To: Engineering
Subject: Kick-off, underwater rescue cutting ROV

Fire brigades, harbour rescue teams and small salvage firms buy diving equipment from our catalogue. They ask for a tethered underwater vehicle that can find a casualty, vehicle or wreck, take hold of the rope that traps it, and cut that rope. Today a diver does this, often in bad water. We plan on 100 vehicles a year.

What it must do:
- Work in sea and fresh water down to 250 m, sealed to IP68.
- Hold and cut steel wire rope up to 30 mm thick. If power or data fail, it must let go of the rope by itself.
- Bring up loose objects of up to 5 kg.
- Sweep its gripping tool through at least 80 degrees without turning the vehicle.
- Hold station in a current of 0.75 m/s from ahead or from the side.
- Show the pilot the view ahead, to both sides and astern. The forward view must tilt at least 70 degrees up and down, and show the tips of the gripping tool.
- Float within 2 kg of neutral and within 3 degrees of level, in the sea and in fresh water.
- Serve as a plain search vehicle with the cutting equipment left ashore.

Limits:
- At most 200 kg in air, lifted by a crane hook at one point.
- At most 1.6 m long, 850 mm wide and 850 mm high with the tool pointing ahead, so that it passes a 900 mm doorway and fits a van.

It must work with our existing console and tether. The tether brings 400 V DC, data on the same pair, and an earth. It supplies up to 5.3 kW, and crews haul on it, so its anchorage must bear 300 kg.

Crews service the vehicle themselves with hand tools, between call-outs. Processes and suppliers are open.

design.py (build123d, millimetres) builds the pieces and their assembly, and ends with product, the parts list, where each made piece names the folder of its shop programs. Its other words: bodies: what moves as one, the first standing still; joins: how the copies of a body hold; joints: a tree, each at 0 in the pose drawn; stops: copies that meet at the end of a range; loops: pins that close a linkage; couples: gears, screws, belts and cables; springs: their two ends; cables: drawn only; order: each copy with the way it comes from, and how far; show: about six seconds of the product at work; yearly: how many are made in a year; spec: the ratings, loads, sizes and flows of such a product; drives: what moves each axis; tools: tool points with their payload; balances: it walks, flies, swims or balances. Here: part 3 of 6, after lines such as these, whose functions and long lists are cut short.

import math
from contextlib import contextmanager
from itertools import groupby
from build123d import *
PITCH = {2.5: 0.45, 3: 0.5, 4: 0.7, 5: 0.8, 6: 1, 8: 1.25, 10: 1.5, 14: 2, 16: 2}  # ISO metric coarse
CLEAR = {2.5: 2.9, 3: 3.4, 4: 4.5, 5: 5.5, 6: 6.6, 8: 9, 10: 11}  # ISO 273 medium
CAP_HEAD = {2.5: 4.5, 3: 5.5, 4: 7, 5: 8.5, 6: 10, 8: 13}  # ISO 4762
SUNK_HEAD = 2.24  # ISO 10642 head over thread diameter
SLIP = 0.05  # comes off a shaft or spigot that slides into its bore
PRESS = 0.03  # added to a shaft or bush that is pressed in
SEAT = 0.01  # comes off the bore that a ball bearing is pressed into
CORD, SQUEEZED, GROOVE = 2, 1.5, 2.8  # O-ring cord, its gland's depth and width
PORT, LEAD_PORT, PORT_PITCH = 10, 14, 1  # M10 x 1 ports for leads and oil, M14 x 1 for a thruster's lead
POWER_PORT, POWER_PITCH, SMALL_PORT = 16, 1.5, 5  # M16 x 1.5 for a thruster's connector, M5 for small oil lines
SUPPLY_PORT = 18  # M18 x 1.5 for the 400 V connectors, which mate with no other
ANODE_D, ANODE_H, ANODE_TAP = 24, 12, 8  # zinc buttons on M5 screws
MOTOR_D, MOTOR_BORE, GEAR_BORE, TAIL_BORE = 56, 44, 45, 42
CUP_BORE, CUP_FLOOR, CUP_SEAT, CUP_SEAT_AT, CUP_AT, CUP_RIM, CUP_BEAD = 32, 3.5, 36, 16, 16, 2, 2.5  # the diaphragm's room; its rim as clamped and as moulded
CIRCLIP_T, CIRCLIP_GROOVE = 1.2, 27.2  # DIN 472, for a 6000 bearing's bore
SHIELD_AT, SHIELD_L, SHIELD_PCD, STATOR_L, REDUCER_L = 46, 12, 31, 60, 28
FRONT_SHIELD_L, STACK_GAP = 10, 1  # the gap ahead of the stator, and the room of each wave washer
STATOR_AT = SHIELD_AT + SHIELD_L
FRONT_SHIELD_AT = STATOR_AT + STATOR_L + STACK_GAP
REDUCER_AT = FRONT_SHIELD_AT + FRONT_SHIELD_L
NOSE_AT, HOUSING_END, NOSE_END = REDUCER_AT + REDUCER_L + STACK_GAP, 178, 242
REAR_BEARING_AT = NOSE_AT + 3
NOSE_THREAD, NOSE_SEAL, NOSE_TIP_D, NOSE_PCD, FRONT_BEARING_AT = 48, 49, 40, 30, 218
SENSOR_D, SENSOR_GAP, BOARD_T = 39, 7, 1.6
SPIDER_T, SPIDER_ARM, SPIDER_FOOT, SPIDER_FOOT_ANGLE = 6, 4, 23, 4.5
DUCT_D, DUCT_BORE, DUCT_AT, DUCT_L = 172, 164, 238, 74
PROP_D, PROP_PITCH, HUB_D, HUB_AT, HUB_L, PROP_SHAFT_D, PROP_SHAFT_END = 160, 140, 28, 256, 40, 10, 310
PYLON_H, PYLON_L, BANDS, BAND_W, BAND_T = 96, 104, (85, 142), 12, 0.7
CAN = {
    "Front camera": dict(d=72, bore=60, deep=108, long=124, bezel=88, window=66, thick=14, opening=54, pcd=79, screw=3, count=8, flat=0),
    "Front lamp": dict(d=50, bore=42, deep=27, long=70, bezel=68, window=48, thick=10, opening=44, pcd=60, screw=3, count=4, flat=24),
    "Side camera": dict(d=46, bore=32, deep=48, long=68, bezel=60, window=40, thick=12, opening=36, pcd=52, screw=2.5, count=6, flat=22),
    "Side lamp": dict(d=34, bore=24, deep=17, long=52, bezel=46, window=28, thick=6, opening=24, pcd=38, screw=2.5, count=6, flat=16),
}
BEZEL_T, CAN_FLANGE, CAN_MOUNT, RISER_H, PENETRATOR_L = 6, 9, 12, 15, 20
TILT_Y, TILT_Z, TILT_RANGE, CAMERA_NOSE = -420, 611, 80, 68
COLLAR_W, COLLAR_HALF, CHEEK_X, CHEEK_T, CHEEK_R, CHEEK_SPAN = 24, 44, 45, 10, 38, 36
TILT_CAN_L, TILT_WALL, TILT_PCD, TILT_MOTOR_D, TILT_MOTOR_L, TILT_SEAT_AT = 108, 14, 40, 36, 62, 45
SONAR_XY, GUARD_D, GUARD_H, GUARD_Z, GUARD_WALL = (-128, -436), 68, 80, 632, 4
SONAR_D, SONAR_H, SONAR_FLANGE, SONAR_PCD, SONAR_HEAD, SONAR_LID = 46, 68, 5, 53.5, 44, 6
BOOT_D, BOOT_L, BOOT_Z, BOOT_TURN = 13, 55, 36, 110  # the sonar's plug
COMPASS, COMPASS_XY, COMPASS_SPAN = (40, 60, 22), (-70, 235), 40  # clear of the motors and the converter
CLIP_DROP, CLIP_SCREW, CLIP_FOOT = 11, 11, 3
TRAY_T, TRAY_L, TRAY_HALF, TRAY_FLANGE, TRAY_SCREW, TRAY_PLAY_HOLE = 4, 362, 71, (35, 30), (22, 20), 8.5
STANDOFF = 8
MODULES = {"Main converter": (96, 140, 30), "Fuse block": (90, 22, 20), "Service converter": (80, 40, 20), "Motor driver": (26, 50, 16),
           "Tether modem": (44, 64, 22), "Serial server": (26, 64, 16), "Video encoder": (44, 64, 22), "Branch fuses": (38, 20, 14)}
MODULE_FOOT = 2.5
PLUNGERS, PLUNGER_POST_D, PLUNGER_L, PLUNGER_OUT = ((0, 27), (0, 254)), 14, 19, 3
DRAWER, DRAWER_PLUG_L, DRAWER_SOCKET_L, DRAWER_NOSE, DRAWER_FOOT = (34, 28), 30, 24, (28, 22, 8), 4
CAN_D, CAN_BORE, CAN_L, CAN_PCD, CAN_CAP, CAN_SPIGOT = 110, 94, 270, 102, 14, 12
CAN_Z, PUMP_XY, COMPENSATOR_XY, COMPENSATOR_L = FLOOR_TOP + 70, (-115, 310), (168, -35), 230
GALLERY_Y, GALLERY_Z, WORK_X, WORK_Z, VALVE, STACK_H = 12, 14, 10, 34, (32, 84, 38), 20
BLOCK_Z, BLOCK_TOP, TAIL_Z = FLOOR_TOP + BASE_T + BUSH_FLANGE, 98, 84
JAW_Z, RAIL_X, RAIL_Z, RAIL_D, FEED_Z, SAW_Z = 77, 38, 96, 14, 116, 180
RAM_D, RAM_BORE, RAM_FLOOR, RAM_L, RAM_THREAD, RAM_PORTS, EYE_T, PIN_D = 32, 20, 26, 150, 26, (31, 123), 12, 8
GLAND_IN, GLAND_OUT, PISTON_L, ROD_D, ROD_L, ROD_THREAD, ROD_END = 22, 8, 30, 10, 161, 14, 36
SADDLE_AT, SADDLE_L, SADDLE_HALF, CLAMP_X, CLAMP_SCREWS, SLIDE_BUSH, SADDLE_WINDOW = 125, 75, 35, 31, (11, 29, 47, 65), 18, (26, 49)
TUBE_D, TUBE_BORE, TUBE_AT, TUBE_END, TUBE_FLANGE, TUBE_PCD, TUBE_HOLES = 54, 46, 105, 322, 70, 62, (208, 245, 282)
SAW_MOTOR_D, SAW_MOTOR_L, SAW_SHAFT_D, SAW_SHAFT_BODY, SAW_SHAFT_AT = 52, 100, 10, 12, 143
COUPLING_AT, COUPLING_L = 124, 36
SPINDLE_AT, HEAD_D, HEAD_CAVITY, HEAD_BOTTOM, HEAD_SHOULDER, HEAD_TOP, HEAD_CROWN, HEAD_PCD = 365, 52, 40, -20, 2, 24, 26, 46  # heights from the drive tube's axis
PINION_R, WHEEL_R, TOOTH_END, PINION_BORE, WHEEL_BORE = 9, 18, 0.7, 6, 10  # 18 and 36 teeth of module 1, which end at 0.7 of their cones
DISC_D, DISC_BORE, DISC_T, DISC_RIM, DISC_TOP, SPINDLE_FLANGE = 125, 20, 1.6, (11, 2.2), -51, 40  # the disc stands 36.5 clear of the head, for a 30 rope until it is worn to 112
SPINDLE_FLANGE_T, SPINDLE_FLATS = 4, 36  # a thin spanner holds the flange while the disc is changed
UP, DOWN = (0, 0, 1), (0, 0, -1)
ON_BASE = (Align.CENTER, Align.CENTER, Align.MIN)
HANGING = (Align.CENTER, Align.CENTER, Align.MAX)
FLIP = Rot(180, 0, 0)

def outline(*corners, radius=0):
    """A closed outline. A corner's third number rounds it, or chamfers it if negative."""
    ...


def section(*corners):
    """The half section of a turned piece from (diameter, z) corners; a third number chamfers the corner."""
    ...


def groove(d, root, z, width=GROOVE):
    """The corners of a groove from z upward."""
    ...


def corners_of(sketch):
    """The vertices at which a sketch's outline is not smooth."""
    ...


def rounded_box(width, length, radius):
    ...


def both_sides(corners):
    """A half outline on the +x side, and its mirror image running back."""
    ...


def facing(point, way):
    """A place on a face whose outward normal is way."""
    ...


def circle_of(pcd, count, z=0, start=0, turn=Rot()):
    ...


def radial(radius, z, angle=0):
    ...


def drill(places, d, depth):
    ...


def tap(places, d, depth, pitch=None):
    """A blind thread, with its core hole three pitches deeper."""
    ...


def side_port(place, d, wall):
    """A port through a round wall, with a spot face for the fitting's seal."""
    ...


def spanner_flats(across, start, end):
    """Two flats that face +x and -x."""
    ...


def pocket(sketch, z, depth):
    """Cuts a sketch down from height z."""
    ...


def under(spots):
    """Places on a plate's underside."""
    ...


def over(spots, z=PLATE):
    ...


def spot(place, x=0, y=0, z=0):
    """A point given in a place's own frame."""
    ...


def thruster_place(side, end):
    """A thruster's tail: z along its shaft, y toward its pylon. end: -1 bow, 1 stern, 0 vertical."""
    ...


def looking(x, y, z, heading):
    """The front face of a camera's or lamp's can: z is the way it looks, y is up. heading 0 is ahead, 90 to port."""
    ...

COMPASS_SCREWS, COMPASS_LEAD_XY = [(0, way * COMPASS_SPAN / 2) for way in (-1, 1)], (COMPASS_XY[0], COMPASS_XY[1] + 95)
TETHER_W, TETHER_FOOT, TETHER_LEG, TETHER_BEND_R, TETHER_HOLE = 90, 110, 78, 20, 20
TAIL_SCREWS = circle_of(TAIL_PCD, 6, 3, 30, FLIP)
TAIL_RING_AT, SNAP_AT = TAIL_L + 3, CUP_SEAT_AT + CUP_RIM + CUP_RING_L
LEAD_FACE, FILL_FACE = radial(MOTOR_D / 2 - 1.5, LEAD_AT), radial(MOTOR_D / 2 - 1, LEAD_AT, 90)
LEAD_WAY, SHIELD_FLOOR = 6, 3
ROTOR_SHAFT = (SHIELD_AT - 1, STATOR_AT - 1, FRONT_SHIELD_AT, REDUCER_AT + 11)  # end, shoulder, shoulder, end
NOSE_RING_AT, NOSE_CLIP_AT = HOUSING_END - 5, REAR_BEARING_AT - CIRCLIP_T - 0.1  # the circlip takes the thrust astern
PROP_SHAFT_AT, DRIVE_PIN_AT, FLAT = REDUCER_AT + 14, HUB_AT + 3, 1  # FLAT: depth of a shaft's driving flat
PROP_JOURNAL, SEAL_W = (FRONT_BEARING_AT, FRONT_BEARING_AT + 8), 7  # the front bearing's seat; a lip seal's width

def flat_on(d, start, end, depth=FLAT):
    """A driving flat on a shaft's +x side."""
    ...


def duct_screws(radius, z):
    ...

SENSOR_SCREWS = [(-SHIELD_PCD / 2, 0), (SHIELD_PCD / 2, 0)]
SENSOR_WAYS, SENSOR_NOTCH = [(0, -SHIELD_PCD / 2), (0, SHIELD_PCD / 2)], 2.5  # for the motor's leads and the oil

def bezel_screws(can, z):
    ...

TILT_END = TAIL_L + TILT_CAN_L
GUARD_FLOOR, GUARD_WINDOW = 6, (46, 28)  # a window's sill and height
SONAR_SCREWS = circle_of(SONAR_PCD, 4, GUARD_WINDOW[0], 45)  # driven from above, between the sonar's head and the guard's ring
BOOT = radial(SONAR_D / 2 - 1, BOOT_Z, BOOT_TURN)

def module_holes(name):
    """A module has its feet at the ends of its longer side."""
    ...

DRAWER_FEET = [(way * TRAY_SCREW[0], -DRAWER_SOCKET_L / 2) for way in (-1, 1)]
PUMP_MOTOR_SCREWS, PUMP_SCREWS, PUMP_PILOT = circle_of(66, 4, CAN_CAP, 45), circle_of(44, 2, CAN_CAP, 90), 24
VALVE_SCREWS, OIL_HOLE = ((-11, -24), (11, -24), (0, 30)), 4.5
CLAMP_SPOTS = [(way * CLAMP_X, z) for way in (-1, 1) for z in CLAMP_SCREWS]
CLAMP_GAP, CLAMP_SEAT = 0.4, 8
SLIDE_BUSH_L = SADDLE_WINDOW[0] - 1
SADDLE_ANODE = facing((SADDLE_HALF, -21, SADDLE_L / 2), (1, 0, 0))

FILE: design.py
def make_cutter_saddle():
    rail, belly, lintel = RAIL_Z - SAW_Z, BLOCK_TOP + 3 - SAW_Z, -37
    with BuildPart() as saddle:
        with BuildSketch() as front:
            add(outline(*both_sides([(SADDLE_HALF, belly), (SADDLE_HALF, 0)])))
            with Locations((-RAIL_X, rail), (RAIL_X, rail)):
                Circle(12)
            fillet([v for v in corners_of(front) if v.Y < -1], 5.5)
            Circle(TUBE_D / 2, mode=Mode.SUBTRACT)
        extrude(amount=SADDLE_L)
        pocket(outline(*both_sides([(22, belly + 5), (22, lintel)]), radius=6.5), SADDLE_L, SADDLE_L - SADDLE_WINDOW[0] - 5)
        near, far = SADDLE_WINDOW
        extrude(Plane.YZ * outline((-120, near), (lintel, near, 5.5), (lintel, far, 5.5), (-120, far)), 60, both=True, mode=Mode.SUBTRACT)
        drill(over([(-RAIL_X, rail), (RAIL_X, rail)], SADDLE_L), SLIDE_BUSH, SADDLE_L)
        drill([Pos(0, FEED_Z - SAW_Z, 0) * FLIP], 8, near + 5)
        tap([facing((x, 0, z), (0, 1, 0)) for x, z in CLAMP_SPOTS], 4, 10)
        tap([SADDLE_ANODE], 5, ANODE_TAP)
    return saddle.part


def make_saddle_cap():
    with BuildPart() as cap:
        with BuildSketch():
            Circle(SADDLE_HALF)
            Circle(TUBE_D / 2, mode=Mode.SUBTRACT)
            with Locations((0, CLAMP_GAP)):
                Rectangle(80, 40, align=(Align.CENTER, Align.MAX), mode=Mode.SUBTRACT)
        extrude(amount=SADDLE_L)
        drill([facing((x, CLAMP_SEAT, z), (0, 1, 0)) for x, z in CLAMP_SPOTS], CLEAR[4], CLAMP_SEAT)
        drill([facing((x, CLAMP_SEAT, z), (0, -1, 0)) for x, z in CLAMP_SPOTS], CAP_HEAD[4] + 1, SADDLE_HALF)
    return cap.part


def make_slide_bush():
    with BuildPart() as bush:
        revolve(section((RAIL_D, 0, 0.3), (SLIDE_BUSH + PRESS, 0, 0.5), (SLIDE_BUSH + PRESS, SLIDE_BUSH_L, 0.3), (RAIL_D, SLIDE_BUSH_L, 0.3)), Axis.Z)
    return bush.part


MOTOR_SCREWS = [radial(TUBE_D / 2, TUBE_AT + 8, 45 + 90 * k) for k in range(4)]
TUBE_FLANGE_T, LINE_WAY, LINE_WAY_D = 7, radial(TUBE_D / 2, 226), 8  # the way out for the head's oil line


def make_drive_tube():
    with BuildPart() as tube:
        revolve(section((TUBE_BORE, TUBE_AT, 0.5), (TUBE_D, TUBE_AT, 0.5), (TUBE_D, TUBE_END - TUBE_FLANGE_T), (TUBE_FLANGE, TUBE_END - TUBE_FLANGE_T, 0.5), (TUBE_FLANGE, TUBE_END, 0.4), (TUBE_BORE, TUBE_END, 0.5)), Axis.Z)
        drill([radial(TUBE_D / 2, z, 90) for z in TUBE_HOLES], 20, 12)
        drill(MOTOR_SCREWS, CLEAR[4], 6)
        drill([LINE_WAY], LINE_WAY_D, 6)
        drill(circle_of(TUBE_PCD, 6, TUBE_END), 4, TUBE_FLANGE_T)
    return tube.part


COUPLING_SCREWS = (9, 27)


def make_coupling():
    with BuildPart() as sleeve:
        revolve(section((SAW_SHAFT_D, 0, 0.4), (24, 0, 0.5), (24, COUPLING_L, 0.5), (SAW_SHAFT_D, COUPLING_L, 0.4)), Axis.Z)
        drill([radial(12, z) for z in COUPLING_SCREWS], 5, 9)
    return sleeve.part


HEAD_FACE, NECK_HALF, NECK_TOP, HEAD_FLANGE_T, HEAD_PILOT = SPINDLE_AT - TUBE_END, 17, 19, 6, 5
PINION_BACK, TOP_BEARING, HEAD_FILLET = 23, 12, 3.5  # the pinion's hub and the housing's shoulder lie this far from the spindle's axis
BEARINGS_BACK = PINION_BACK + 16  # two 6000 bearings, and a circlip behind them
HEAD_OIL_PORT = facing((10, HEAD_FACE + HEAD_PILOT, -15), (0, 1, 0))
HEAD_BLEED_D, HEAD_BLEED_Z = 3, 20
HEAD_BLEED = radial(HEAD_CROWN / 2 + 0.2, HEAD_BLEED_Z)  # on the port side, over the top bearing
E_CLIP = {5: (11, 0.7), 8: (16, 1)}  # DIN 6799, by the groove's diameter: outside, thickness
PINION_NOSE, PINION_FLAT = SPINDLE_AT - TOOTH_END * WHEEL_R, 0.5
SAW_SHAFT_FLATS = ((SAW_SHAFT_AT, SAW_SHAFT_AT + 15), (SPINDLE_AT - PINION_BACK + 0.5, PINION_NOSE + 2))


def make_drive_shaft():  # its bearings and the pinion are caught between its shoulder and an E-clip
    shoulder, step, end = SPINDLE_AT - BEARINGS_BACK, SPINDLE_AT - PINION_BACK - 0.2, PINION_NOSE + 2
    with BuildPart() as shaft:
        revolve(section((0, SAW_SHAFT_AT), (SAW_SHAFT_D, SAW_SHAFT_AT, 0.5), (SAW_SHAFT_D, SAW_SHAFT_AT + 19), (SAW_SHAFT_BODY, SAW_SHAFT_AT + 21), (SAW_SHAFT_BODY, shoulder, 0.2), (SAW_SHAFT_D, shoulder), (SAW_SHAFT_D, step, 0.4),
                        (PINION_BORE, step), *groove(PINION_BORE, 5, PINION_NOSE, E_CLIP[5][1] + 0.05), (PINION_BORE, end, 0.3), (0, end)), Axis.Z)
        flat_on(SAW_SHAFT_D, *SAW_SHAFT_FLATS[0])
        flat_on(PINION_BORE, *SAW_SHAFT_FLATS[1], PINION_FLAT)
    return shaft.part


def make_cutter_head():
    """The spindle's axis is z; the drive shaft comes in along +y. It is full of oil, which a line from the compensator holds 0.5 bar over the sea."""
    face = facing((0, HEAD_FACE, 0), (0, 1, 0))
    with BuildPart() as head:
        revolve(section((0, HEAD_BOTTOM), (HEAD_D, HEAD_BOTTOM), (HEAD_D, HEAD_SHOULDER), (HEAD_CROWN, HEAD_TOP), (0, HEAD_TOP)), Axis.Z)
        neck = outline(*both_sides([(NECK_HALF, HEAD_BOTTOM), (NECK_HALF, NECK_TOP, -7)]))
        extrude(Plane.XZ * neck, -(HEAD_FACE - 1))
        fillet([e for e in head.edges() if is_crease(head.part, e)], HEAD_FILLET)
        with Locations(face):
            Cylinder(TUBE_FLANGE / 2, HEAD_FLANGE_T, align=HANGING)
        fillet([e for e in head.edges() if is_crease(head.part, e)], HEAD_FILLET)
        with Locations(face):
            Cylinder((TUBE_BORE - SLIP) / 2, HEAD_PILOT, align=ON_BASE)
        mouth, floor = face * Pos(0, 0, HEAD_PILOT), Pos(0, 0, HEAD_BOTTOM) * FLIP
        drill([mouth], 26 - SEAT, HEAD_FACE + HEAD_PILOT - PINION_BACK)
        drill([facing((0, BEARINGS_BACK + CIRCLIP_T + 0.1, 0), (0, 1, 0))], CIRCLIP_GROOVE, CIRCLIP_T + 0.1)
        drill([HEAD_OIL_PORT], SMALL_PORT, 6)
        drill([HEAD_OIL_PORT], SMALL_PORT - PITCH[SMALL_PORT], 34)
        drill([mouth], 22, HEAD_FACE + HEAD_PILOT - 1)
        drill([floor], HEAD_CAVITY, 6 - HEAD_BOTTOM)
        drill([floor], 19 - SEAT, TOP_BEARING + 6 - HEAD_BOTTOM)
        drill([floor], 14, HEAD_BLEED_Z + HEAD_BLEED_D / 2 + 0.2 - HEAD_BOTTOM)
        drill([HEAD_BLEED * Pos(0, 0, 5)], 6.5, 5)
        drill([HEAD_BLEED], HEAD_BLEED_D, 7)
        drill([Plane.XZ.location * place for place in circle_of(TUBE_PCD, 6, -HEAD_FACE, 0, FLIP)], CLEAR[4], HEAD_FLANGE_T)
        tap(circle_of(HEAD_PCD, 4, HEAD_BOTTOM, 45, FLIP), 3, 7)
    return head.part


def is_crease(part, edge):
    """Whether an edge is an inside corner."""
    faces, middle = [f for f in part.faces() if edge in f.edges()], edge @ 0.5
    if len(faces) < 2:
        return False
    one, other = (f.normal_at(middle) for f in faces)
    return one.dot(other) < 0.99 and part.is_inside(middle + (one - other).normalized() * 0.2)


SPINDLE_CAP_T, SPINDLE_CAP_END, LOW_BEARING = 8, -45, -32


def make_spindle_cap():
    low, pilot = HEAD_BOTTOM - SPINDLE_CAP_T, HEAD_CAVITY - SLIP
    with BuildPart() as cap:
        revolve(section((22, SPINDLE_CAP_END, 0.5), (38, SPINDLE_CAP_END, 0.5), (38, low), (HEAD_D, low, 0.5), (HEAD_D, HEAD_BOTTOM, 0.3), (pilot, HEAD_BOTTOM), (pilot, HEAD_BOTTOM + 1.5, 0.4),
                        (28 - SEAT, HEAD_BOTTOM + 1.5, 0.5), (28 - SEAT, LOW_BEARING), (22, LOW_BEARING), (22, LOW_BEARING - 2), (16, LOW_BEARING - 2), (16, SPINDLE_CAP_END + 7), (22, SPINDLE_CAP_END + 7)), Axis.Z)
        drill(circle_of(HEAD_PCD, 4, HEAD_BOTTOM, 45), CLEAR[3], SPINDLE_CAP_T)
    return cap.part


DISC_BOTTOM, NUT_T, WHEEL_AT, WHEEL_TOP = DISC_TOP - DISC_T, 10, LOW_BEARING + 8, -6
SPINDLE_D, SPINDLE_JOURNAL = 12, (DISC_TOP + SPINDLE_FLANGE_T, WHEEL_AT - 0.2)  # plunge ground, and hard-chromed where the seal runs


def make_spindle():  # takes a disc with a 20 mm bore; it hangs by an E-clip on the wheel, whose hub stands on the lower bearing
    end, (low, high) = DISC_BOTTOM - NUT_T, SPINDLE_JOURNAL
    with BuildPart() as spindle:
        revolve(section((0, end), (10, end, 1), (10, DISC_BOTTOM - 2), (7.6, DISC_BOTTOM - 2), (7.6, DISC_BOTTOM + 0.4), (DISC_BORE - SLIP, DISC_BOTTOM + 0.4), (DISC_BORE - SLIP, DISC_TOP), (SPINDLE_FLANGE, DISC_TOP),
                        (SPINDLE_FLANGE, low, 0.8), (SPINDLE_D, low), (SPINDLE_D, high, 0.4), (WHEEL_BORE, high), *groove(WHEEL_BORE, 8, WHEEL_TOP, E_CLIP[8][1] + 0.05),
                        (WHEEL_BORE, TOP_BEARING, 0.3), (6, TOP_BEARING), (6, TOP_BEARING + 6, 0.4), (0, TOP_BEARING + 6)), Axis.Z)
        flat_on(WHEEL_BORE, WHEEL_AT + 0.5, TOP_BEARING)
        spanner_flats(SPINDLE_FLATS, DISC_TOP, low)
    return spindle.part


def make_disc_nut():
    with BuildPart() as nut:
        revolve(section((10, -NUT_T), (SPINDLE_FLANGE, -NUT_T, 2), (SPINDLE_FLANGE, 0, 0.3), (10, 0)), Axis.Z)
        drill(circle_of(26, 2), 4, NUT_T)  # for a pin spanner
    return nut.part


# ---------------------------------------------------------------- standard parts

def hexagon(across_flats, z, height, mode=Mode.ADD):
    with BuildSketch(mode=Mode.PRIVATE) as sketch:
        RegularPolygon(across_flats / 2, 6, major_radius=False)
    extrude(Pos(0, 0, z) * sketch.sketch, height, dir=UP, mode=mode)


def shank(d, length):
    return [(0, -length), (0.8 * d, -length), (d, 0.1 * d - length)]


def make_cap_screw(d, length):
    with BuildPart() as screw:
        revolve(section(*shank(d, length), (d, 0), (CAP_HEAD[d], 0), (CAP_HEAD[d], d, 0.1 * d), (0, d)), Axis.Z)
        hexagon(0.8 * d, 0.45 * d, d, Mode.SUBTRACT)
    return screw.part


def make_sunk_screw(d, length):
    with BuildPart() as screw:
        revolve(section(*shank(d, length), (d, (1 - SUNK_HEAD) * d / 2), (SUNK_HEAD * d, 0), (0, 0)), Axis.Z)
        hexagon(0.62 * d, -0.44 * d, d, Mode.SUBTRACT)
    return screw.part


def make_button_screw(d, length):
    with BuildPart() as screw:
        revolve(section(*shank(d, length), (d, 0), (1.9 * d, 0), (1.9 * d, 0.08 * d), (1.73 * d, 0.22 * d), (0.8 * d, 0.55 * d), (0, 0.55 * d)), Axis.Z)
        hexagon(0.62 * d, 0.15 * d, d, Mode.SUBTRACT)
    return screw.part


def make_set_screw(d, length):
    with BuildPart() as screw:
        revolve(section(*shank(d, length), (d, 0), (0, 0)), Axis.Z)
        hexagon(d / 2, -d / 2, d, Mode.SUBTRACT)
    return screw.part


SHOULDER = {8: (6, 11, 13, 5.5), 12: (10, 16, 18, 9)}  # ISO 7379, by the shoulder's diameter: thread, its length, head, its height


def make_shoulder_screw(d, grip):
    """z = 0 is the shoulder that it tightens on."""
    size, long, head, high = SHOULDER[d]
    with BuildPart() as screw:
        revolve(section(*shank(size, long), (size, 0), (d - 0.03, 0), (d - 0.03, grip), (head, grip), (head, grip + high, 0.6), (0, grip + high)), Axis.Z)
        hexagon(d / 2, grip + 0.4 * high, high, Mode.SUBTRACT)
    return screw.part


NUT = {6: (10, 5.2, 7), 8: (13, 6.8, 9.2), 10: (16, 8.4, 11.4), 14: (21, 12.8, 12.8), 20: (30, 10, 10)}  # across flats, height, height with its insert
WASHER = {6: (6.4, 12, 1.6), 8: (8.4, 16, 1.6), 10: (10.5, 20, 2), 14: (15, 28, 2.5), "large": (8.4, 24, 2)}
BEARING = {608: (8, 22, 7, 12.5), 626: (6, 19, 6, 10.2), 6000: (10, 26, 8, 15.1), 6001: (12, 28, 8, 17.1)}  # bore, outside, width, inner ring


def make_nut(d):
    flats, height, overall = NUT[d]
    with BuildPart() as nut:
        hexagon(flats, 0, height)
        Cylinder(0.46 * flats, overall, align=ON_BASE)
        drill([FLIP], d, overall)
    return nut.part


def make_ring(bore, outside, height):
    with BuildPart() as ring:
        revolve(section((bore, 0), (outside, 0), (outside, height), (bore, height)), Axis.Z)
    return ring.part


def make_inner_ring(number):
    bore, _, width, inner = BEARING[number]
    return make_ring(bore, inner, width)


def make_outer_ring(number):
    _, outside, width, inner = BEARING[number]
    return make_ring(inner + 0.2, outside, width)


def make_pin(d, length):
    with BuildPart() as pin:
        revolve(section((0, 0), (d, 0, 0.3), (d, length, 0.3), (0, length)), Axis.Z)
    return pin.part


def make_tie_rod():
    with BuildPart() as rod:
        Cylinder(5, TIE_L, align=HANGING)
    return rod.part


def make_o_ring(bore, cord=CORD):
    with BuildPart() as ring:
        Torus((bore + cord) / 2, cord / 2)
    return ring.part


def make_lip_seal(bore, outside):
    """Its sprung lip faces +z, and its excluder lip the other way; the room between them is packed with grease."""
    with BuildPart() as seal:
        revolve(section((bore, 0), (outside, 0), (outside, SEAL_W), (outside - 3, SEAL_W), (outside - 3, 2), (bore + 3, 2), (bore + 3, 6), (bore, 6), (bore, 4), (bore + 1.5, 1.8), (bore, 0.6)), Axis.Z)
    return seal.part


def make_wiper(bore, outside, height):
    with BuildPart() as wiper:
        revolve(section((bore + 2, 0), (outside, 0), (outside, height), (bore, height), (bore, height - 1)), Axis.Z)
    return wiper.part


def make_e_clip(root):
    outside, thick = E_CLIP[root]
    with BuildPart() as clip:
        with BuildSketch():
            Circle(outside / 2)
            Circle(root / 2, mode=Mode.SUBTRACT)
            add(outline((0, -0.4 * root), (outside / 2, -0.5 * root), (outside / 2, 0.5 * root), (0, 0.4 * root)), mode=Mode.SUBTRACT)
        extrude(amount=thick)
    return clip.part


def make_circlip(bore, outside, thick):
    with BuildPart() as clip:
        with BuildSketch():
            Circle(outside / 2)
            Circle(bore / 2, mode=Mode.SUBTRACT)
            Rectangle(outside, 7, align=(Align.MIN, Align.CENTER), mode=Mode.SUBTRACT)
        extrude(amount=thick)
    return clip.part


def make_wave_washer(bore, outside, thick, waves):
    """It is drawn 0.2 into what it presses on."""
    angles, rise = [math.pi * k / (4 * waves) for k in range(8 * waves)], (STACK_GAP + 0.2 - thick) / 2
    rims = [Edge.make_spline([(d / 2 * math.cos(a), d / 2 * math.sin(a), rise * (1 + math.cos(waves * a))) for a in angles], periodic=True) for d in (bore, outside)]
    with BuildPart() as washer:
        extrude(Face.make_surface_from_curves(*rims), thick, dir=UP)
    return washer.part


# ---------------------------------------------------------------- bought units

TIE_L, FITTING_THREAD, CONNECTOR_L, NIPPLE_L, FILTER_L, ELBOW_RISE, ELBOW_L = 280, 8, 28, 24, 44, 9, 18
BIG_PENETRATOR_L, BIG_PENETRATOR_THREAD, POWER_CONNECTOR_L, SUPPLY_CONNECTOR_L, LINE_END_L = 34, 5.5, 36, 32, 14
LEAD, POWER_LEAD, CORE, HOSE, LINE = 6, 9, 3, 8, 4  # outside diameters
HOSE_LOOP, LINE_LOOP = 80, 46  # how far the loops stand behind their fittings: the slack for full swing with full feed


def make_penetrator():
    with BuildPart() as body:
        revolve(section((6.4, -FITTING_THREAD), (PORT, -FITTING_THREAD), (PORT, 0), (14, 0), (14, 2), (11, 2), (11, PENETRATOR_L, 1), (LEAD, PENETRATOR_L), (LEAD, 10), (6.4, 10)), Axis.Z)
        with BuildSketch(Plane.XY.offset(2)):
            RegularPolygon(6.5, 6, major_radius=False)
            Circle(5, mode=Mode.SUBTRACT)
        extrude(amount=8)
    return body.part


def make_connector():
    """A bulkhead socket with its plug mated."""
    with BuildPart() as pair:
        revolve(section((0, -FITTING_THREAD), (PORT, -FITTING_THREAD), (PORT, 0), (14, 0), (14, 8), (16, 8, 0.5), (16, 20, 0.5), (13, 20), (9, CONNECTOR_L), (0, CONNECTOR_L)), Axis.Z)
        hexagon(16, 0, 6)
        drill([Pos(0, 0, CONNECTOR_L)], LEAD, CONNECTOR_L + FITTING_THREAD)
    return pair.part


def make_thruster_penetrator():
    with BuildPart() as body:
        revolve(section((POWER_LEAD, -BIG_PENETRATOR_THREAD), (LEAD_PORT, -BIG_PENETRATOR_THREAD), (LEAD_PORT, 0), (18, 0), (18, 4), (15, 4), (15, BIG_PENETRATOR_L, 1.5), (POWER_LEAD, BIG_PENETRATOR_L)), Axis.Z)
        hexagon(19, 9, 14)
        drill([Pos(0, 0, BIG_PENETRATOR_L)], POWER_LEAD, BIG_PENETRATOR_L)
    return body.part


def make_power_connector():
    """A bulkhead socket with its plug mated."""
    with BuildPart() as pair:
        revolve(section((0, -12), (POWER_PORT, -12), (POWER_PORT, 0), (21, 0), (21, 2), (18, 2), (18, 11), (23, 11, 0.5), (23, 26, 0.5), (18, 26), (12, POWER_CONNECTOR_L), (0, POWER_CONNECTOR_L)), Axis.Z)
        hexagon(19, 2, 7)
        drill([Pos(0, 0, POWER_CONNECTOR_L)], POWER_LEAD, POWER_CONNECTOR_L + 12)
    return pair.part


def make_supply_connector():
    """A bulkhead socket with its plug mated."""
    with BuildPart() as pair:
        revolve(section((0, -12), (SUPPLY_PORT, -12), (SUPPLY_PORT, 0), (24, 0), (24, 2), (20, 2), (20, 10), (25, 10, 0.5), (25, 24, 0.5), (20, 24), (13, SUPPLY_CONNECTOR_L), (0, SUPPLY_CONNECTOR_L)), Axis.Z)
        hexagon(21, 2, 7)
        drill([Pos(0, 0, SUPPLY_CONNECTOR_L)], POWER_LEAD, SUPPLY_CONNECTOR_L + 12)
    return pair.part


LUG_T, LUG_L, LUG_AXIS = 1, 14, 2


def make_earth_lug():
    """Its core leaves along +x."""
    with BuildPart() as lug:
        Cylinder(5, LUG_T, align=ON_BASE)
        Box(LUG_L, 3, LUG_T, align=(Align.MIN, Align.CENTER, Align.MIN))
        with Locations(radial(LUG_L, LUG_AXIS)):
            Cylinder(LUG_AXIS - 0.2, 7, align=HANGING)
        drill([FLIP], 5.3, LUG_T)
    return lug.part


def make_fill_valve():
    """Its ball lies in its stud. The filler's pin holds it open, and it shuts as the filler comes off; a cap then covers it."""
    with BuildPart() as valve:
        revolve(section((0, -7), (SMALL_PORT, -7, 0.4), (SMALL_PORT, 0), (6, 0), (6, 2), (7, 2), (7, 4.5, 0.6), (0, 4.5)), Axis.Z)
        hexagon(8, 0, 1.8)
    return valve.part


def make_fill_coupling():
    """It shuts as the filling hose comes off; a cap then covers it."""
    with BuildPart() as coupling:
        revolve(section((0, -FITTING_THREAD), (PORT, -FITTING_THREAD), (PORT, 0), (12, 0), (12, 11), (15, 11, 0.5), (15, 24, 1), (0, 24)), Axis.Z)
        hexagon(14, 0, 7)
    return coupling.part


def make_diaphragm():
    """It rolls round its cup, 6 each way from here: 4.2 ml for oil that warms by 75 K, and as much for cold, depth and leakage."""
    wall, bead, top, fold = CUP_BORE - SLIP, CUP_SEAT_AT + CUP_BEAD, CUP_AT + 1.7, CUP_AT - 4.5
    with BuildPart() as cup:
        revolve(section((0, CUP_AT), (25, CUP_AT), (25, fold - 2), (27.6, fold - 2), (27.6, fold), (wall, fold), (wall, CUP_SEAT_AT), (CUP_SEAT - 0.1, CUP_SEAT_AT), (CUP_SEAT - 0.1, bead),
                        (wall - 1, bead), (wall - 1, fold + 0.5), (28.6, fold + 0.5), (28.6, top), (0, top)), Axis.Z)
    return cup.part


def make_diaphragm_spring():
    """17 N as it sits, 8 to 26 N over the stroke: it holds the oil 0.1 to 0.4 bar over the sea."""
    with BuildPart() as spring:
        revolve(section((10.2, CUP_FLOOR), (13, CUP_FLOOR), (24.8, CUP_AT), (22, CUP_AT)), Axis.Z)
    return spring.part


def make_anode():
    with BuildPart() as anode:
        revolve(section((CLEAR[5], 0), (ANODE_D, 0), (ANODE_D, ANODE_H, 3), (10, ANODE_H), (10, ANODE_H / 2), (CLEAR[5], ANODE_H / 2)), Axis.Z)
    return anode.part


def make_cable_clip():
    """The lead runs along x."""
    with BuildPart() as clip:
        with BuildSketch(Plane.YZ):
            add(outline((-6, 0), (CLIP_SCREW + 5, 0), (CLIP_SCREW + 5, CLIP_FOOT), (6, CLIP_FOOT), (6, CLIP_DROP + 6, 5), (-6, CLIP_DROP + 6, 5)))
            with Locations((0, CLIP_DROP)):
                Circle(LEAD / 2, mode=Mode.SUBTRACT)
        extrude(amount=5, both=True)
        drill([Pos(0, CLIP_SCREW, CLIP_FOOT)], CLEAR[4], CLIP_FOOT)
    return clip.part


def make_compass():
    """Its lead leaves along +y."""
    wide, long, high = COMPASS
    with BuildPart() as compass:
        extrude(rounded_box(wide, long, 8), high, dir=UP)
        with Locations(facing((0, long / 2, high - 6), (0, 1, 0))):
            Cone(5.5, 4, 16, align=ON_BASE)
        drill(under(COMPASS_SCREWS), 5, 8)
    return compass.part


def make_oil_filter():
    with BuildPart() as body:
        revolve(section((0, -FITTING_THREAD), (PORT, -FITTING_THREAD), (PORT, 0), (19, 0, 1), (19, 32, 1), (12, 32), (12, FILTER_L, 0.8), (0, FILTER_L)), Axis.Z)
        drill([Pos(0, 0, FILTER_L)], 4, FILTER_L + FITTING_THREAD)
    return body.part


def make_leak_probe():
    with BuildPart() as probe:
        Box(16, 8, 3, align=ON_BASE)
    return probe.part


def make_plug(height=5, port=PORT):
    with BuildPart() as plug:
        Cylinder(port / 2, FITTING_THREAD, align=HANGING)
        hexagon(port + 4, 0, height)
    return plug.part


def make_line_end():
    with BuildPart() as end:
        revolve(section((0, -4), (SMALL_PORT, -4), (SMALL_PORT, 0), (7, 0), (7, LINE_END_L, 0.5), (0, LINE_END_L)), Axis.Z)
        hexagon(8, 0, 5)
        drill([Pos(0, 0, LINE_END_L)], 2.5, LINE_END_L + 4)
    return end.part


def make_nipple():
    with BuildPart() as nipple:
        revolve(section((0, -8), (PORT, -8), (PORT, 0), (12, 0), (12, NIPPLE_L, 0.8), (0, NIPPLE_L)), Axis.Z)
        hexagon(14, 0, 8)
        drill([Pos(0, 0, NIPPLE_L)], 4, NIPPLE_L + 8)
    return nipple.part


def make_elbow():
    """Its hose leaves along +x."""
    with BuildPart() as elbow:
        Cylinder(SMALL_PORT / 2, 4, align=HANGING)
        Cylinder(4.8, ELBOW_RISE + 5.5, align=ON_BASE)
        with Locations(radial(0, ELBOW_RISE)):
            Cylinder(4.2, ELBOW_L, align=ON_BASE)
        drill([Pos(0, 0, ELBOW_RISE + 1)], 2.5, ELBOW_RISE + 5)
        drill([radial(ELBOW_L, ELBOW_RISE)], 3, ELBOW_L)
    return elbow.part


def make_band(radius, half, reach, buckle):
    """A band clamp round a body of that radius and a block that reaches toward +y, with its screw housing at the angle buckle."""
    def loop(grow):
        x, y = half + grow, reach + grow
        touch = math.atan2(y, x) - math.acos((radius + grow) / math.hypot(x, y))
        with BuildSketch(mode=Mode.PRIVATE) as sketch:
            Circle(radius + grow)
            add(outline(*both_sides([((radius + grow) * math.cos(touch), (radius + grow) * math.sin(touch)), (x, y)])))
        return sketch.sketch
    with BuildPart() as band:
        extrude(loop(BAND_T), BAND_W / 2, both=True)
        with Locations(Rot(0, 0, buckle) * Pos(radius + 3.9, 0, 0) * Rot(90, 0, 0)):
            Cylinder(3.5, 16)
        extrude(loop(0), BAND_W, both=True, mode=Mode.SUBTRACT)
    return band.part


def make_stator():
    with BuildPart() as stator:
        revolve(section((25, 0), (MOTOR_BORE - SLIP, 0), (MOTOR_BORE - SLIP, STATOR_L), (25, STATOR_L)), Axis.Z)
    return stator.part


def keyed_bore(d, start, end, flat=FLAT):
    """A gear's bore, which slips over a shaft with a driving flat."""
    with BuildSketch(mode=Mode.PRIVATE) as bore:
        Circle((d + SLIP) / 2)
        with Locations((d / 2 - flat + SLIP / 2, 0)):
            Rectangle(d, d, align=(Align.MIN, Align.CENTER), mode=Mode.SUBTRACT)
    pocket(bore.sketch, end, end - start)


def make_reducer_sun():
    with BuildPart() as sun:
        Cylinder(6, 10, align=ON_BASE)
        keyed_bore(8, 0, 10)
    return sun.part


def make_reducer_case():
    with BuildPart() as case:
        revolve(section((35, 0), (GEAR_BORE - SLIP, 0), (GEAR_BORE - SLIP, REDUCER_L), (21, REDUCER_L), (21, REDUCER_L - 3), (35, REDUCER_L - 3)), Axis.Z)
    return case.part


def make_reducer_carrier():
    socket = PROP_SHAFT_AT - REDUCER_AT
    with BuildPart() as carrier:
        revolve(section((13, 0.2), (34.8, 0.2), (34.8, REDUCER_L - 3.2), (PROP_SHAFT_D + SLIP, REDUCER_L - 3.2), (PROP_SHAFT_D + SLIP, socket - 1), (13, socket - 1)), Axis.Z)
        with Locations((PROP_SHAFT_D / 2 - FLAT + SLIP / 2, 0, socket)):
            Box(3, 8, REDUCER_L - 3.2 - socket, align=(Align.MIN, Align.CENTER, Align.MIN))
    return carrier.part


def make_standoff(height=STANDOFF, stud=TRAY_T):
    with BuildPart() as standoff:
        hexagon(5.5, 0, height)
        Cylinder(1.5, stud, align=HANGING)
        drill([Pos(0, 0, height)], 3, 6.5)
    return standoff.part


def make_tray_screw():
    """z = 0 is the shoulder that it tightens on."""
    grip = TRAY_T + 0.1
    with BuildPart() as screw:
        revolve(section(*shank(5, 7), (5, 0), (7, 0), (7, grip), (11, grip), (11, grip + 2.7, 0.6), (0, grip + 2.7)), Axis.Z)
        hexagon(3, grip + 0.5, 3, Mode.SUBTRACT)
    return screw.part


def make_plunger():
    """Its ball is drawn pressed in by 1.2."""
    with BuildPart() as plunger:
        with Locations((0, 0, PLUNGER_OUT - 3)):
            Sphere(3)
        revolve(section((0, 1.7 - PLUNGER_L), (10, 1.7 - PLUNGER_L, 0.8), (10, 1.7, 0.8), (0, 1.7)), Axis.Z)
    return plunger.part


def make_drawer_plug():
    """It stands on the bow cap's floor."""
    with BuildPart() as plug:
        Box(2 * TRAY_SCREW[0] + 12, 14, DRAWER_FOOT, align=ON_BASE)
        Box(*DRAWER, DRAWER_PLUG_L, align=ON_BASE)
        with Locations((0, 0, DRAWER_PLUG_L)):
            Box(*DRAWER_NOSE, align=ON_BASE)
        chamfer(plug.faces().sort_by(Axis.Z)[-1].edges(), 2)
        drill(over([(way * TRAY_SCREW[0], 0) for way in (-1, 1)], DRAWER_FOOT), CLEAR[5], DRAWER_FOOT)
    return plug.part


def make_drawer_socket():
    """It stands on the tray, with its mouth at y = 0."""
    (wide, high), axis = DRAWER, TRAY_SCREW[1] - TRAY_T / 2
    with BuildPart() as socket:
        Box(wide, DRAWER_SOCKET_L, axis + high / 2, align=(Align.CENTER, Align.MAX, Align.MIN))
        with Locations((0, DRAWER_FEET[0][1], 0)):
            Box(2 * TRAY_SCREW[0] + 10, 10, MODULE_FOOT, align=ON_BASE)
        with Locations(Plane.XZ.location * Pos(0, axis, 0)):
            Box(*[size + 0.4 for size in DRAWER_NOSE], align=ON_BASE, mode=Mode.SUBTRACT)
        drill(over(DRAWER_FEET, MODULE_FOOT), CLEAR[3], MODULE_FOOT)
    return socket.part


def make_module(name):
    wide, long, high = MODULES[name]
    with BuildPart() as module:
        Box(wide, long, MODULE_FOOT, align=ON_BASE)
        Box(*((wide - 16, long) if wide > long else (wide, long - 16)), high, align=ON_BASE)
        drill(over(module_holes(name), MODULE_FOOT), CLEAR[3], MODULE_FOOT)
    return module.part


def make_camera_module(kind):
    """It stands on the floor of its can, on two round mounts."""
    can = CAN[kind]
    d, long = can["bore"] - 0.1, can["deep"] - can["thick"] - 1
    with BuildPart() as module:
        Box(0.68 * d, 0.68 * d, 0.8 * long, align=ON_BASE)
        with Locations((0, 0, 0), (0, 0, 0.7 * long)):
            Cylinder(d / 2, 0.1 * long, align=ON_BASE)
        revolve(section((0, 0), (0.66 * d, 0), (0.66 * d, long, 1), (0.5 * d, long), (0.45 * d, long - 3), (0, long - 2)), Axis.Z)
    return module.part


LED_T = 5


def make_led(kind):
    d = CAN[kind]["bore"] - 0.1
    with BuildPart() as led:
        Cylinder(d / 2, 2, align=ON_BASE)
        Box(0.5 * d, 0.5 * d, LED_T, align=ON_BASE)
    return led.part


def make_reflector(kind):
    can = CAN[kind]
    d, high = can["bore"] - 0.1, can["deep"] - can["thick"] - 2.2
    with BuildPart() as reflector:
        revolve(section((0.74 * d, 0), (d, 0), (d, high), (d - 2, high)), Axis.Z)
    return reflector.part


def make_tilt_motor():
    with BuildPart() as case:
        Cylinder((TILT_MOTOR_D - SLIP) / 2, TILT_MOTOR_L, align=HANGING)
        drill([Pos()], PIN_D + SLIP, 12)
    return case.part


TILT_SHAFT_L = TILT_WALL + CHEEK_T + CHEEK_X - CAN["Front camera"]["d"] / 2 - 0.5


def make_output_shaft(d, inside, outside, flat):
    with BuildPart() as shaft:
        revolve(section((0, -inside), (d, -inside), (d, outside, 0.4), (0, outside)), Axis.Z)
        flat_on(d, outside - flat, outside)
    return shaft.part


def make_tilt_bush():
    with BuildPart() as bush:
        revolve(section((PIN_D + SLIP, -0.9), (15, -0.9), (15, 0), (10, 0), (10, CHEEK_T), (PIN_D + SLIP, CHEEK_T)), Axis.Z)
    return bush.part

def make_sonar():
    """In its guard's frame: its flange lies on the sill."""
    sill, foot, flange = GUARD_WINDOW[0], GUARD_FLOOR + 0.5, GUARD_D - 2 * GUARD_WALL - 0.4
    neck, top = sill + SONAR_FLANGE, foot + SONAR_H
    with BuildPart() as sonar:
        revolve(section((0, foot), (SONAR_D, foot, 1), (SONAR_D, sill), (flange, sill), (flange, neck, 0.5), (SONAR_D + 1, neck), (SONAR_D + 1, neck + 3, 1), (SONAR_HEAD, neck + 3),
                        *groove(SONAR_HEAD, SONAR_HEAD - 1.5, top - SONAR_LID, 1), (SONAR_HEAD, top, 2), (0, top)), Axis.Z)
        drill([Pos(0, 0, SONAR_FLANGE) * place for place in SONAR_SCREWS], CLEAR[3], SONAR_FLANGE)
        side_port(BOOT, 8, 7)
    return sonar.part


def make_sonar_plug():
    with BuildPart() as plug:
        revolve(section((0, -6), (8, -6), (8, 0), (BOOT_D - 0.4, 0), (BOOT_D - 0.4, 18), (9.5, 26), (7.5, BOOT_L), (0, BOOT_L)), Axis.Z)
        drill([Pos(0, 0, BOOT_L)], LEAD, BOOT_L)
    return plug.part


def make_tether_socket():
    with BuildPart() as socket:
        revolve(section((0, -22), (TETHER_HOLE, -22), (TETHER_HOLE, 0), (34, 0), (34, 14, 1), (28, 14), (28, 42, 1), (20, 42), (20, 24), (0, 24)), Axis.Z)
    return socket.part


PUMP_MOTOR, PUMP_BODY = (88, 190), (42, 64, 50)
PUMP_PORTS = [facing((way * 11, PUMP_BODY[1] / 2, PUMP_BODY[2] / 2), (0, 1, 0)) for way in (-1, 1)]


def make_pump_motor():
    with BuildPart() as case:
        Cylinder(PUMP_MOTOR[0] / 2, PUMP_MOTOR[1], align=HANGING)
        drill([Pos()], 12 + SLIP, 40)
        drill([Pos(0, 0, -CAN_CAP) * place for place in PUMP_MOTOR_SCREWS], 5, 12)
    return case.part


def make_gear_pump():
    with BuildPart() as pump:
        extrude(rounded_box(*PUMP_BODY[:2], 4), PUMP_BODY[2], dir=UP)
        Cylinder((PUMP_PILOT - SLIP) / 2, 10, align=HANGING)
        drill([Pos(0, 0, -10) * FLIP], 12 + SLIP, 24)
        drill([Pos(0, 0, PUMP_BODY[2] - CAN_CAP) * place for place in PUMP_SCREWS], CLEAR[6], PUMP_BODY[2])
        drill(PUMP_PORTS, PORT, 12)
    return pump.part


COMPENSATOR_PORTS, COMPENSATOR_LINE_PORT = over([(-34, 0), (34, 0)], COMPENSATOR_L), Pos(0, 34, COMPENSATOR_L)  # pump can, case drain; cutter head


def make_compensator():
    with BuildPart() as tank:
        revolve(section((0, 0), (CAN_D, 0, 1), *groove(CAN_D, CAN_D - 2, 13, 1), *groove(CAN_D, CAN_D - 2, COMPENSATOR_L - 14, 1), (CAN_D, COMPENSATOR_L, 1), (0, COMPENSATOR_L)), Axis.Z)
        with Locations(*circle_of(CAN_PCD - 4, 8)):
            Cylinder(3.5, 4, align=HANGING)
        drill([FLIP], 12, 20)
        drill(COMPENSATOR_PORTS, PORT, 14)
        drill([COMPENSATOR_LINE_PORT], SMALL_PORT, 8)
    return tank.part


def make_valve():
    wide, long, high = VALVE
    with BuildPart() as valve:
        Box(wide, long - 14, high, align=ON_BASE)
        with Locations(Pos(0, 0, high / 2) * Rot(90, 0, 0)):
            Cylinder(wide / 2 - 2, long)
        drill(over(VALVE_SCREWS, high), CLEAR[4], high)
    return valve.part


def make_sandwich_plate():
    with BuildPart() as plate:
        Box(VALVE[0], VALVE[1] - 14, STACK_H, align=ON_BASE)
        drill(over(VALVE_SCREWS, STACK_H), CLEAR[4], STACK_H)
    return plate.part


def make_rod_end():
    """Its eye's axis is y; the rod comes from -z."""
    with BuildPart() as end:
        revolve(section((0, -ROD_END), (14, -ROD_END), (14, 5 - ROD_END), (11.5, 7 - ROD_END), (11.5, -8), (0, -8)), Axis.Z)
        with Locations(Rot(90, 0, 0)):
            Cylinder(12, EYE_T - 0.2)
        drill([radial(EYE_T / 2, 0, 90)], PIN_D, EYE_T)
        drill([Pos(0, 0, -ROD_END) * FLIP], 8, ROD_THREAD + 3)
    return end.part


SAW_MOTOR_SPIGOT, SAW_MOTOR_SHAFT = 16, 36
SAW_MOTOR_PORTS = [Pos(x, y, -SAW_MOTOR_L) * FLIP for x, y in ((-12, -4), (12, -4), (0, 15))]  # the third drains its case


def make_saw_motor():
    with BuildPart() as case:
        revolve(section((0, -SAW_MOTOR_L), (SAW_MOTOR_D, -SAW_MOTOR_L, 1.5), *groove(SAW_MOTOR_D, SAW_MOTOR_D - 1, -22, 1), (SAW_MOTOR_D, 0), (TUBE_BORE - SLIP, 0), (TUBE_BORE - SLIP, SAW_MOTOR_SPIGOT, 0.5), (0, SAW_MOTOR_SPIGOT)), Axis.Z)
        drill([Pos(0, 0, SAW_MOTOR_SPIGOT)], SAW_SHAFT_D + SLIP, 46)
        drill([Pos(0, 0, -TUBE_AT) * place for place in MOTOR_SCREWS], 4, 13)
        drill(SAW_MOTOR_PORTS, PORT, 12)
    return case.part


def make_bevel_pinion():
    """Both gears are drawn to their pitch cones, about the apex that they share."""
    small, big = 2 * TOOTH_END * PINION_R - 0.1, 2 * PINION_R - 0.1
    with BuildPart() as pinion:
        revolve(section((0, -PINION_BACK), (14, -PINION_BACK), (14, -WHEEL_R - 1.5), (big - 1.5, -WHEEL_R - 1.5), (big, -WHEEL_R), (small, -TOOTH_END * WHEEL_R), (0, -TOOTH_END * WHEEL_R)), Axis.Z)
        drill([Pos(0, 0, -PINION_BACK) * FLIP], PINION_BORE + SLIP, 1)
        keyed_bore(PINION_BORE, -PINION_BACK, 0, PINION_FLAT)
    return pinion.part


def make_bevel_wheel():
    small, big, tip = 2 * TOOTH_END * WHEEL_R, 2 * WHEEL_R, -TOOTH_END * PINION_R - 0.05
    with BuildPart() as wheel:
        revolve(section((0, WHEEL_AT), (16, WHEEL_AT), (16, -PINION_R - 4), (big - 4, -PINION_R - 4), (big, -PINION_R - 0.05), (small, tip), (16, tip), (16, WHEEL_TOP), (0, WHEEL_TOP)), Axis.Z)
        drill([Pos(0, 0, WHEEL_AT) * FLIP], WHEEL_BORE + SLIP, 1)
        keyed_bore(WHEEL_BORE, WHEEL_AT, 0)
    return wheel.part


def make_cutting_disc():
    """Its diamond rim is thicker than its core."""
    core, low, high = DISC_D - 2 * DISC_RIM[0], (DISC_T - DISC_RIM[1]) / 2, (DISC_T + DISC_RIM[1]) / 2
    with BuildPart() as disc:
        revolve(section((DISC_BORE, 0), (core, 0), (core, low), (DISC_D - 2, low), (DISC_D, DISC_T / 2), (DISC_D - 2, high), (core, high), (core, DISC_T), (DISC_BORE, DISC_T)), Axis.Z)
        drill(circle_of(76, 8, DISC_T), 5, DISC_T)
    return disc.part


# ---------------------------------------------------------------- where each copy goes, in the order of assembly

PLACES, BODIES, JOINS, ORDER = {}, {"frame": []}, [], [[]]
JOINTS, COUPLES, DRIVES, LOOPS, STOPS, SPRINGS = [], [], [], [], [], []
SIDEWAYS, UPWARD = (1, 0, 0), (0, 1, 0)


def heading(place, way=UP):
    """A direction given in a place's own frame."""
    return [round(b - a, 5) for a, b in zip(spot(place), spot(place, *way))]


def note(piece, place, body="frame"):
    """Lists one more copy of a piece, and gives its name."""
    PLACES.setdefault(piece, []).append(place)
    name = f"{piece}-{len(PLACES[piece])}"
    BODIES.setdefault(body, []).append(name)
    return name


def step(names, way, travel):
    ORDER[-1].append({"put": names, "from": list(way), "travel": travel} if ORDER[-1] else {"put": names})


def put(piece, place, way=UP, travel=60, body="frame"):
    """Fits one copy, from a direction in its own frame."""
    name = note(piece, place, body)
    step([name], heading(place, way), travel)
    return name


def put_all(piece, places, way=UP, travel=60, body="frame"):
    """Fits copies that don't touch each other; those that come the same way share a step."""
    ways = {}
    names = [note(piece, place, body) for place in places]
    for name, place in zip(names, places):
        ways.setdefault(tuple(heading(place, way)), []).append(name)
    for toward, alike in ways.items():
        step(alike, toward, travel)
    return names


def screws(kind, d, length, places, body="frame"):
    return put_all(f"{kind} screw M{d}x{length}", places, UP, length + 2, body)


def nuts(d, places):
    put_all(f"Washer M{d}", places, travel=20)
    put_all(f"Lock nut M{d}", [place * Pos(0, 0, WASHER[d][2]) for place in places], travel=20)


def within(place, places):
    return [place * p for p in places]


@contextmanager
def group(name, place=Pos(), way=UP, travel=100):
    """What is fitted inside is built aside, and then goes in as one."""
    ORDER.append([])
    yield
    steps = ORDER.pop()
    ORDER[-1].append({"group": name, "steps": steps})
    if any("put" in s for s in ORDER[-1]):
        ORDER[-1].append({"put": ["@" + name], "from": heading(place, way), "travel": travel})
    else:
        ORDER[-1].append({"put": ["@" + name]})


def join(one, other, how):
    JOINS.append([one, other, how])


def o_ring(bore, place, body="frame", cord=CORD, width=GROOVE):
    """A ring in the groove that starts at place; it is stretched or folded into it."""
    name = note(f"O-ring {bore:g}x{cord:g}", place * Pos(0, 0, width / 2), body)
    ORDER[-1].append({"put": [name], "in_place": "opened"})


def circlip(piece, place, body="frame"):
    """A clip that is squeezed into its groove."""
    ORDER[-1].append({"put": [note(piece, place, body)], "in_place": "opened"})


def bearing(number, place, shaft, turning, still, way=UP, travel=60):
    """Presses a bearing on its shaft, and gives the name of its outer ring."""
    inner, outer = note(f"Inner ring {number}", place, turning), note(f"Outer ring {number}", place, still)
    step([inner, outer], heading(place, way), travel)
    join(inner, shaft, "press")
    return outer


def band(piece, place, held):
    name = note(piece, place)
    ORDER[-1].append({"put": [name], "in_place": "opened"})
    for other in held:
        join(name, other, "clamp")


def joint(name, kind, on, moves, place, way=UP, **words):
    JOINTS.append({"name": name, "type": kind, "on": on, "moves": moves, "at": spot(place), "axis": heading(place, way), **words})


def fit_anode(place, body="frame"):
    put("Anode", place, travel=10, body=body)
    screws("Cap", 5, 12, [place * Pos(0, 0, ANODE_H / 2)], body)


def fit_tail_cap(tag, place, penetrator):
    """The housing is then drawn empty and filled with oil through the fill valve, until the diaphragm stands at mid stroke."""
    with group(f"{tag} tail cap", place, DOWN, 20):
        put("Tail cap", place)
        o_ring(TAIL_BORE - 3, place * Pos(0, 0, TAIL_RING_AT))
        put("Diaphragm spring", place, travel=20)
        put("Diaphragm", place, travel=15)
        put("Diaphragm ring", place, travel=10)
        circlip("Snap ring", place * Pos(0, 0, SNAP_AT))
    screws("Cap", 2.5, 12, within(place, TAIL_SCREWS))
    put(penetrator, place * LEAD_FACE, travel=10)
    put("Fill valve", place * FILL_FACE, travel=10)


def thruster_body(side, end):
    """The thruster is turned in its bands so that its lead points inboard."""
    return thruster_place(side, end) * Rot(0, 0, -90 if not end else 0 if side * end > 0 else 180)


def fit_thruster(side, end, way, travel):
    tag = f"{('starboard', 'port')[side > 0]} {('vertical', 'stern', 'bow')[end]}"
    mount, at = thruster_place(side, end), thruster_body(side, end)
    rotor_body, prop_body = f"{tag} rotor", f"{tag} propeller"
    z = lambda height: at * Pos(0, 0, height)
    with group(f"{tag} thruster", mount, way, travel):
        housing = put("Thruster housing", at)
        with group(f"{tag} rear shield", at, UP, 150):
            rear = put("End shield", z(SHIELD_AT))
            bush = put("Lead bush", z(SHIELD_AT) * Pos(*SENSOR_WAYS[1]), DOWN, 12)
            board = z(SHIELD_AT - SENSOR_GAP - BOARD_T)
            put_all("Board spacer", within(board, over(SENSOR_SCREWS, BOARD_T)), DOWN, 10)
            put("Rotor sensor board", board, DOWN, 10)
            screws("Cap", 2.5, 16, within(board, under(SENSOR_SCREWS)))
            put("Bearing wave washer", z(SHIELD_AT + SHIELD_FLOOR), travel=12)
        stator = put("Stator", z(STATOR_AT), travel=125)
        with group(f"{tag} rotor set", at, UP, 140):
            shaft = put("Rotor shaft", at, body=rotor_body)
            rotor = put("Rotor", z(STATOR_AT + 2), travel=85, body=rotor_body)
            bearing(608, z(ROTOR_SHAFT[1] - 7), shaft, rotor_body, "frame", DOWN, 15)  # its outer ring floats
            rings = [bearing(608, z(ROTOR_SHAFT[2]), shaft, rotor_body, "frame", UP, 25)]
            magnet = put("Sensor magnet", z(ROTOR_SHAFT[0] - 3), DOWN, 10, rotor_body)
            front = put("Front shield", z(FRONT_SHIELD_AT), travel=30)
        sun, carrier, case = note("Reducer sun", z(REDUCER_AT + 1), rotor_body), note("Reducer carrier", z(REDUCER_AT), prop_body), note("Reducer case", z(REDUCER_AT))
        step([sun, carrier, case], heading(at), 55)
        put("Reducer wave washer", z(REDUCER_AT + REDUCER_L), travel=25)  # so that the nose seats on the housing's end
        with group(f"{tag} nose", at, UP, 40):
            nose = put("Thruster nose", at)
            o_ring(NOSE_SEAL - 3, z(NOSE_RING_AT))
            with group(f"{tag} shaft set", at, DOWN, 160):
                prop_shaft = put("Propeller shaft", at, body=prop_body)
                rings += [bearing(6000, z(REAR_BEARING_AT), prop_shaft, prop_body, "frame", DOWN, 30), bearing(6000, z(FRONT_BEARING_AT), prop_shaft, prop_body, "frame", UP, 95)]
            circlip("Circlip", z(NOSE_CLIP_AT))
            seal = put("Lip seal 10x19", z(NOSE_END) * FLIP, DOWN, 80)  # its lip faces the oil
        put("Duct spider", z(NOSE_END), travel=75)
        screws("Cap", 3, 12, within(at, circle_of(NOSE_PCD, 4, NOSE_END + SPIDER_T, 45)))
        pin = put("Dowel 3x20", at * radial(-10, DRIVE_PIN_AT), travel=20, body=prop_body)
        put(("Left propeller", "Right propeller")[side * (end or 1) < 0], z(HUB_AT), body=prop_body)
        put("Washer M8", z(HUB_AT + HUB_L), travel=20, body=prop_body)
        put("Lock nut M8", z(HUB_AT + HUB_L + WASHER[8][2]), travel=20, body=prop_body)
        put("Duct", z(DUCT_AT), travel=80)
        screws("Button", 3, 12, within(at, duct_screws(DUCT_D / 2, NOSE_END + SPIDER_T / 2)))
        fit_tail_cap(tag, at, "Thruster penetrator")
        pylon = put("Pylon", mount, UPWARD, 20)
        for height in BANDS:
            band("Thruster band", mount * Pos(0, 0, height), (housing, pylon))
    for one, other in zip([*rings, seal, bush, pin], [front, nose, nose, nose, rear, prop_shaft]):
        join(one, other, "press")
    for one, other in [(stator, housing), (rear, housing), (front, housing), (case, housing), (rotor, shaft), (magnet, shaft), (sun, shaft), (prop_shaft, carrier)]:
        join(one, other, "glue")  # retaining compound
    joint(prop_body, "hinge", "frame", prop_body, z(HUB_AT))
    joint(rotor_body, "hinge", "frame", rotor_body, z(STATOR_AT))
    COUPLES.append({"follows": rotor_body, "drive": prop_body, "ratio": 4, "between": [sun, carrier], "unit": True})
    DRIVES.append({"joint": prop_body, "by": [stator, rotor], "rated": 2.4, "peak": 4.5, "speed": 1750 * 6})


def fit_can(kind, place, body="frame"):
    """Builds a camera or a lamp in its can, and gives the can's name."""
    can = CAN[kind]
    shell = put(f"{kind} can", place, body=body)
    floor = place * Pos(0, 0, -can["deep"])
    if "camera" in kind:
        join(put(f"{kind} module", floor, travel=can["deep"] + 5, body=body), shell, "glue")
    else:
        join(put(f"{kind} LED", floor, travel=30), shell, "glue")  # thermal adhesive
        join(put(f"{kind} reflector", floor * Pos(0, 0, 2), travel=30), shell, "glue")
    put(f"{kind} window", place, travel=10, body=body)
    o_ring(can["window"], place * Pos(0, 0, -GROOVE), body, width=CORD)
    put(f"{kind} bezel", place, travel=10, body=body)
    screws("Cap", can["screw"], 8, within(place, bezel_screws(can, BEZEL_T - 2.5)), body)
    put("Penetrator", place * Pos(0, 0, -can["long"]) * FLIP, travel=10, body=body)
    return shell


TILT = looking(0, TILT_Y, TILT_Z, 0)
TILT_CAN = Plane((CHEEK_X + CHEEK_T + TILT_END, TILT_Y, TILT_Z), x_dir=DOWN, z_dir=(-1, 0, 0)).location
SONAR = Pos(*SONAR_XY, GUARD_Z)
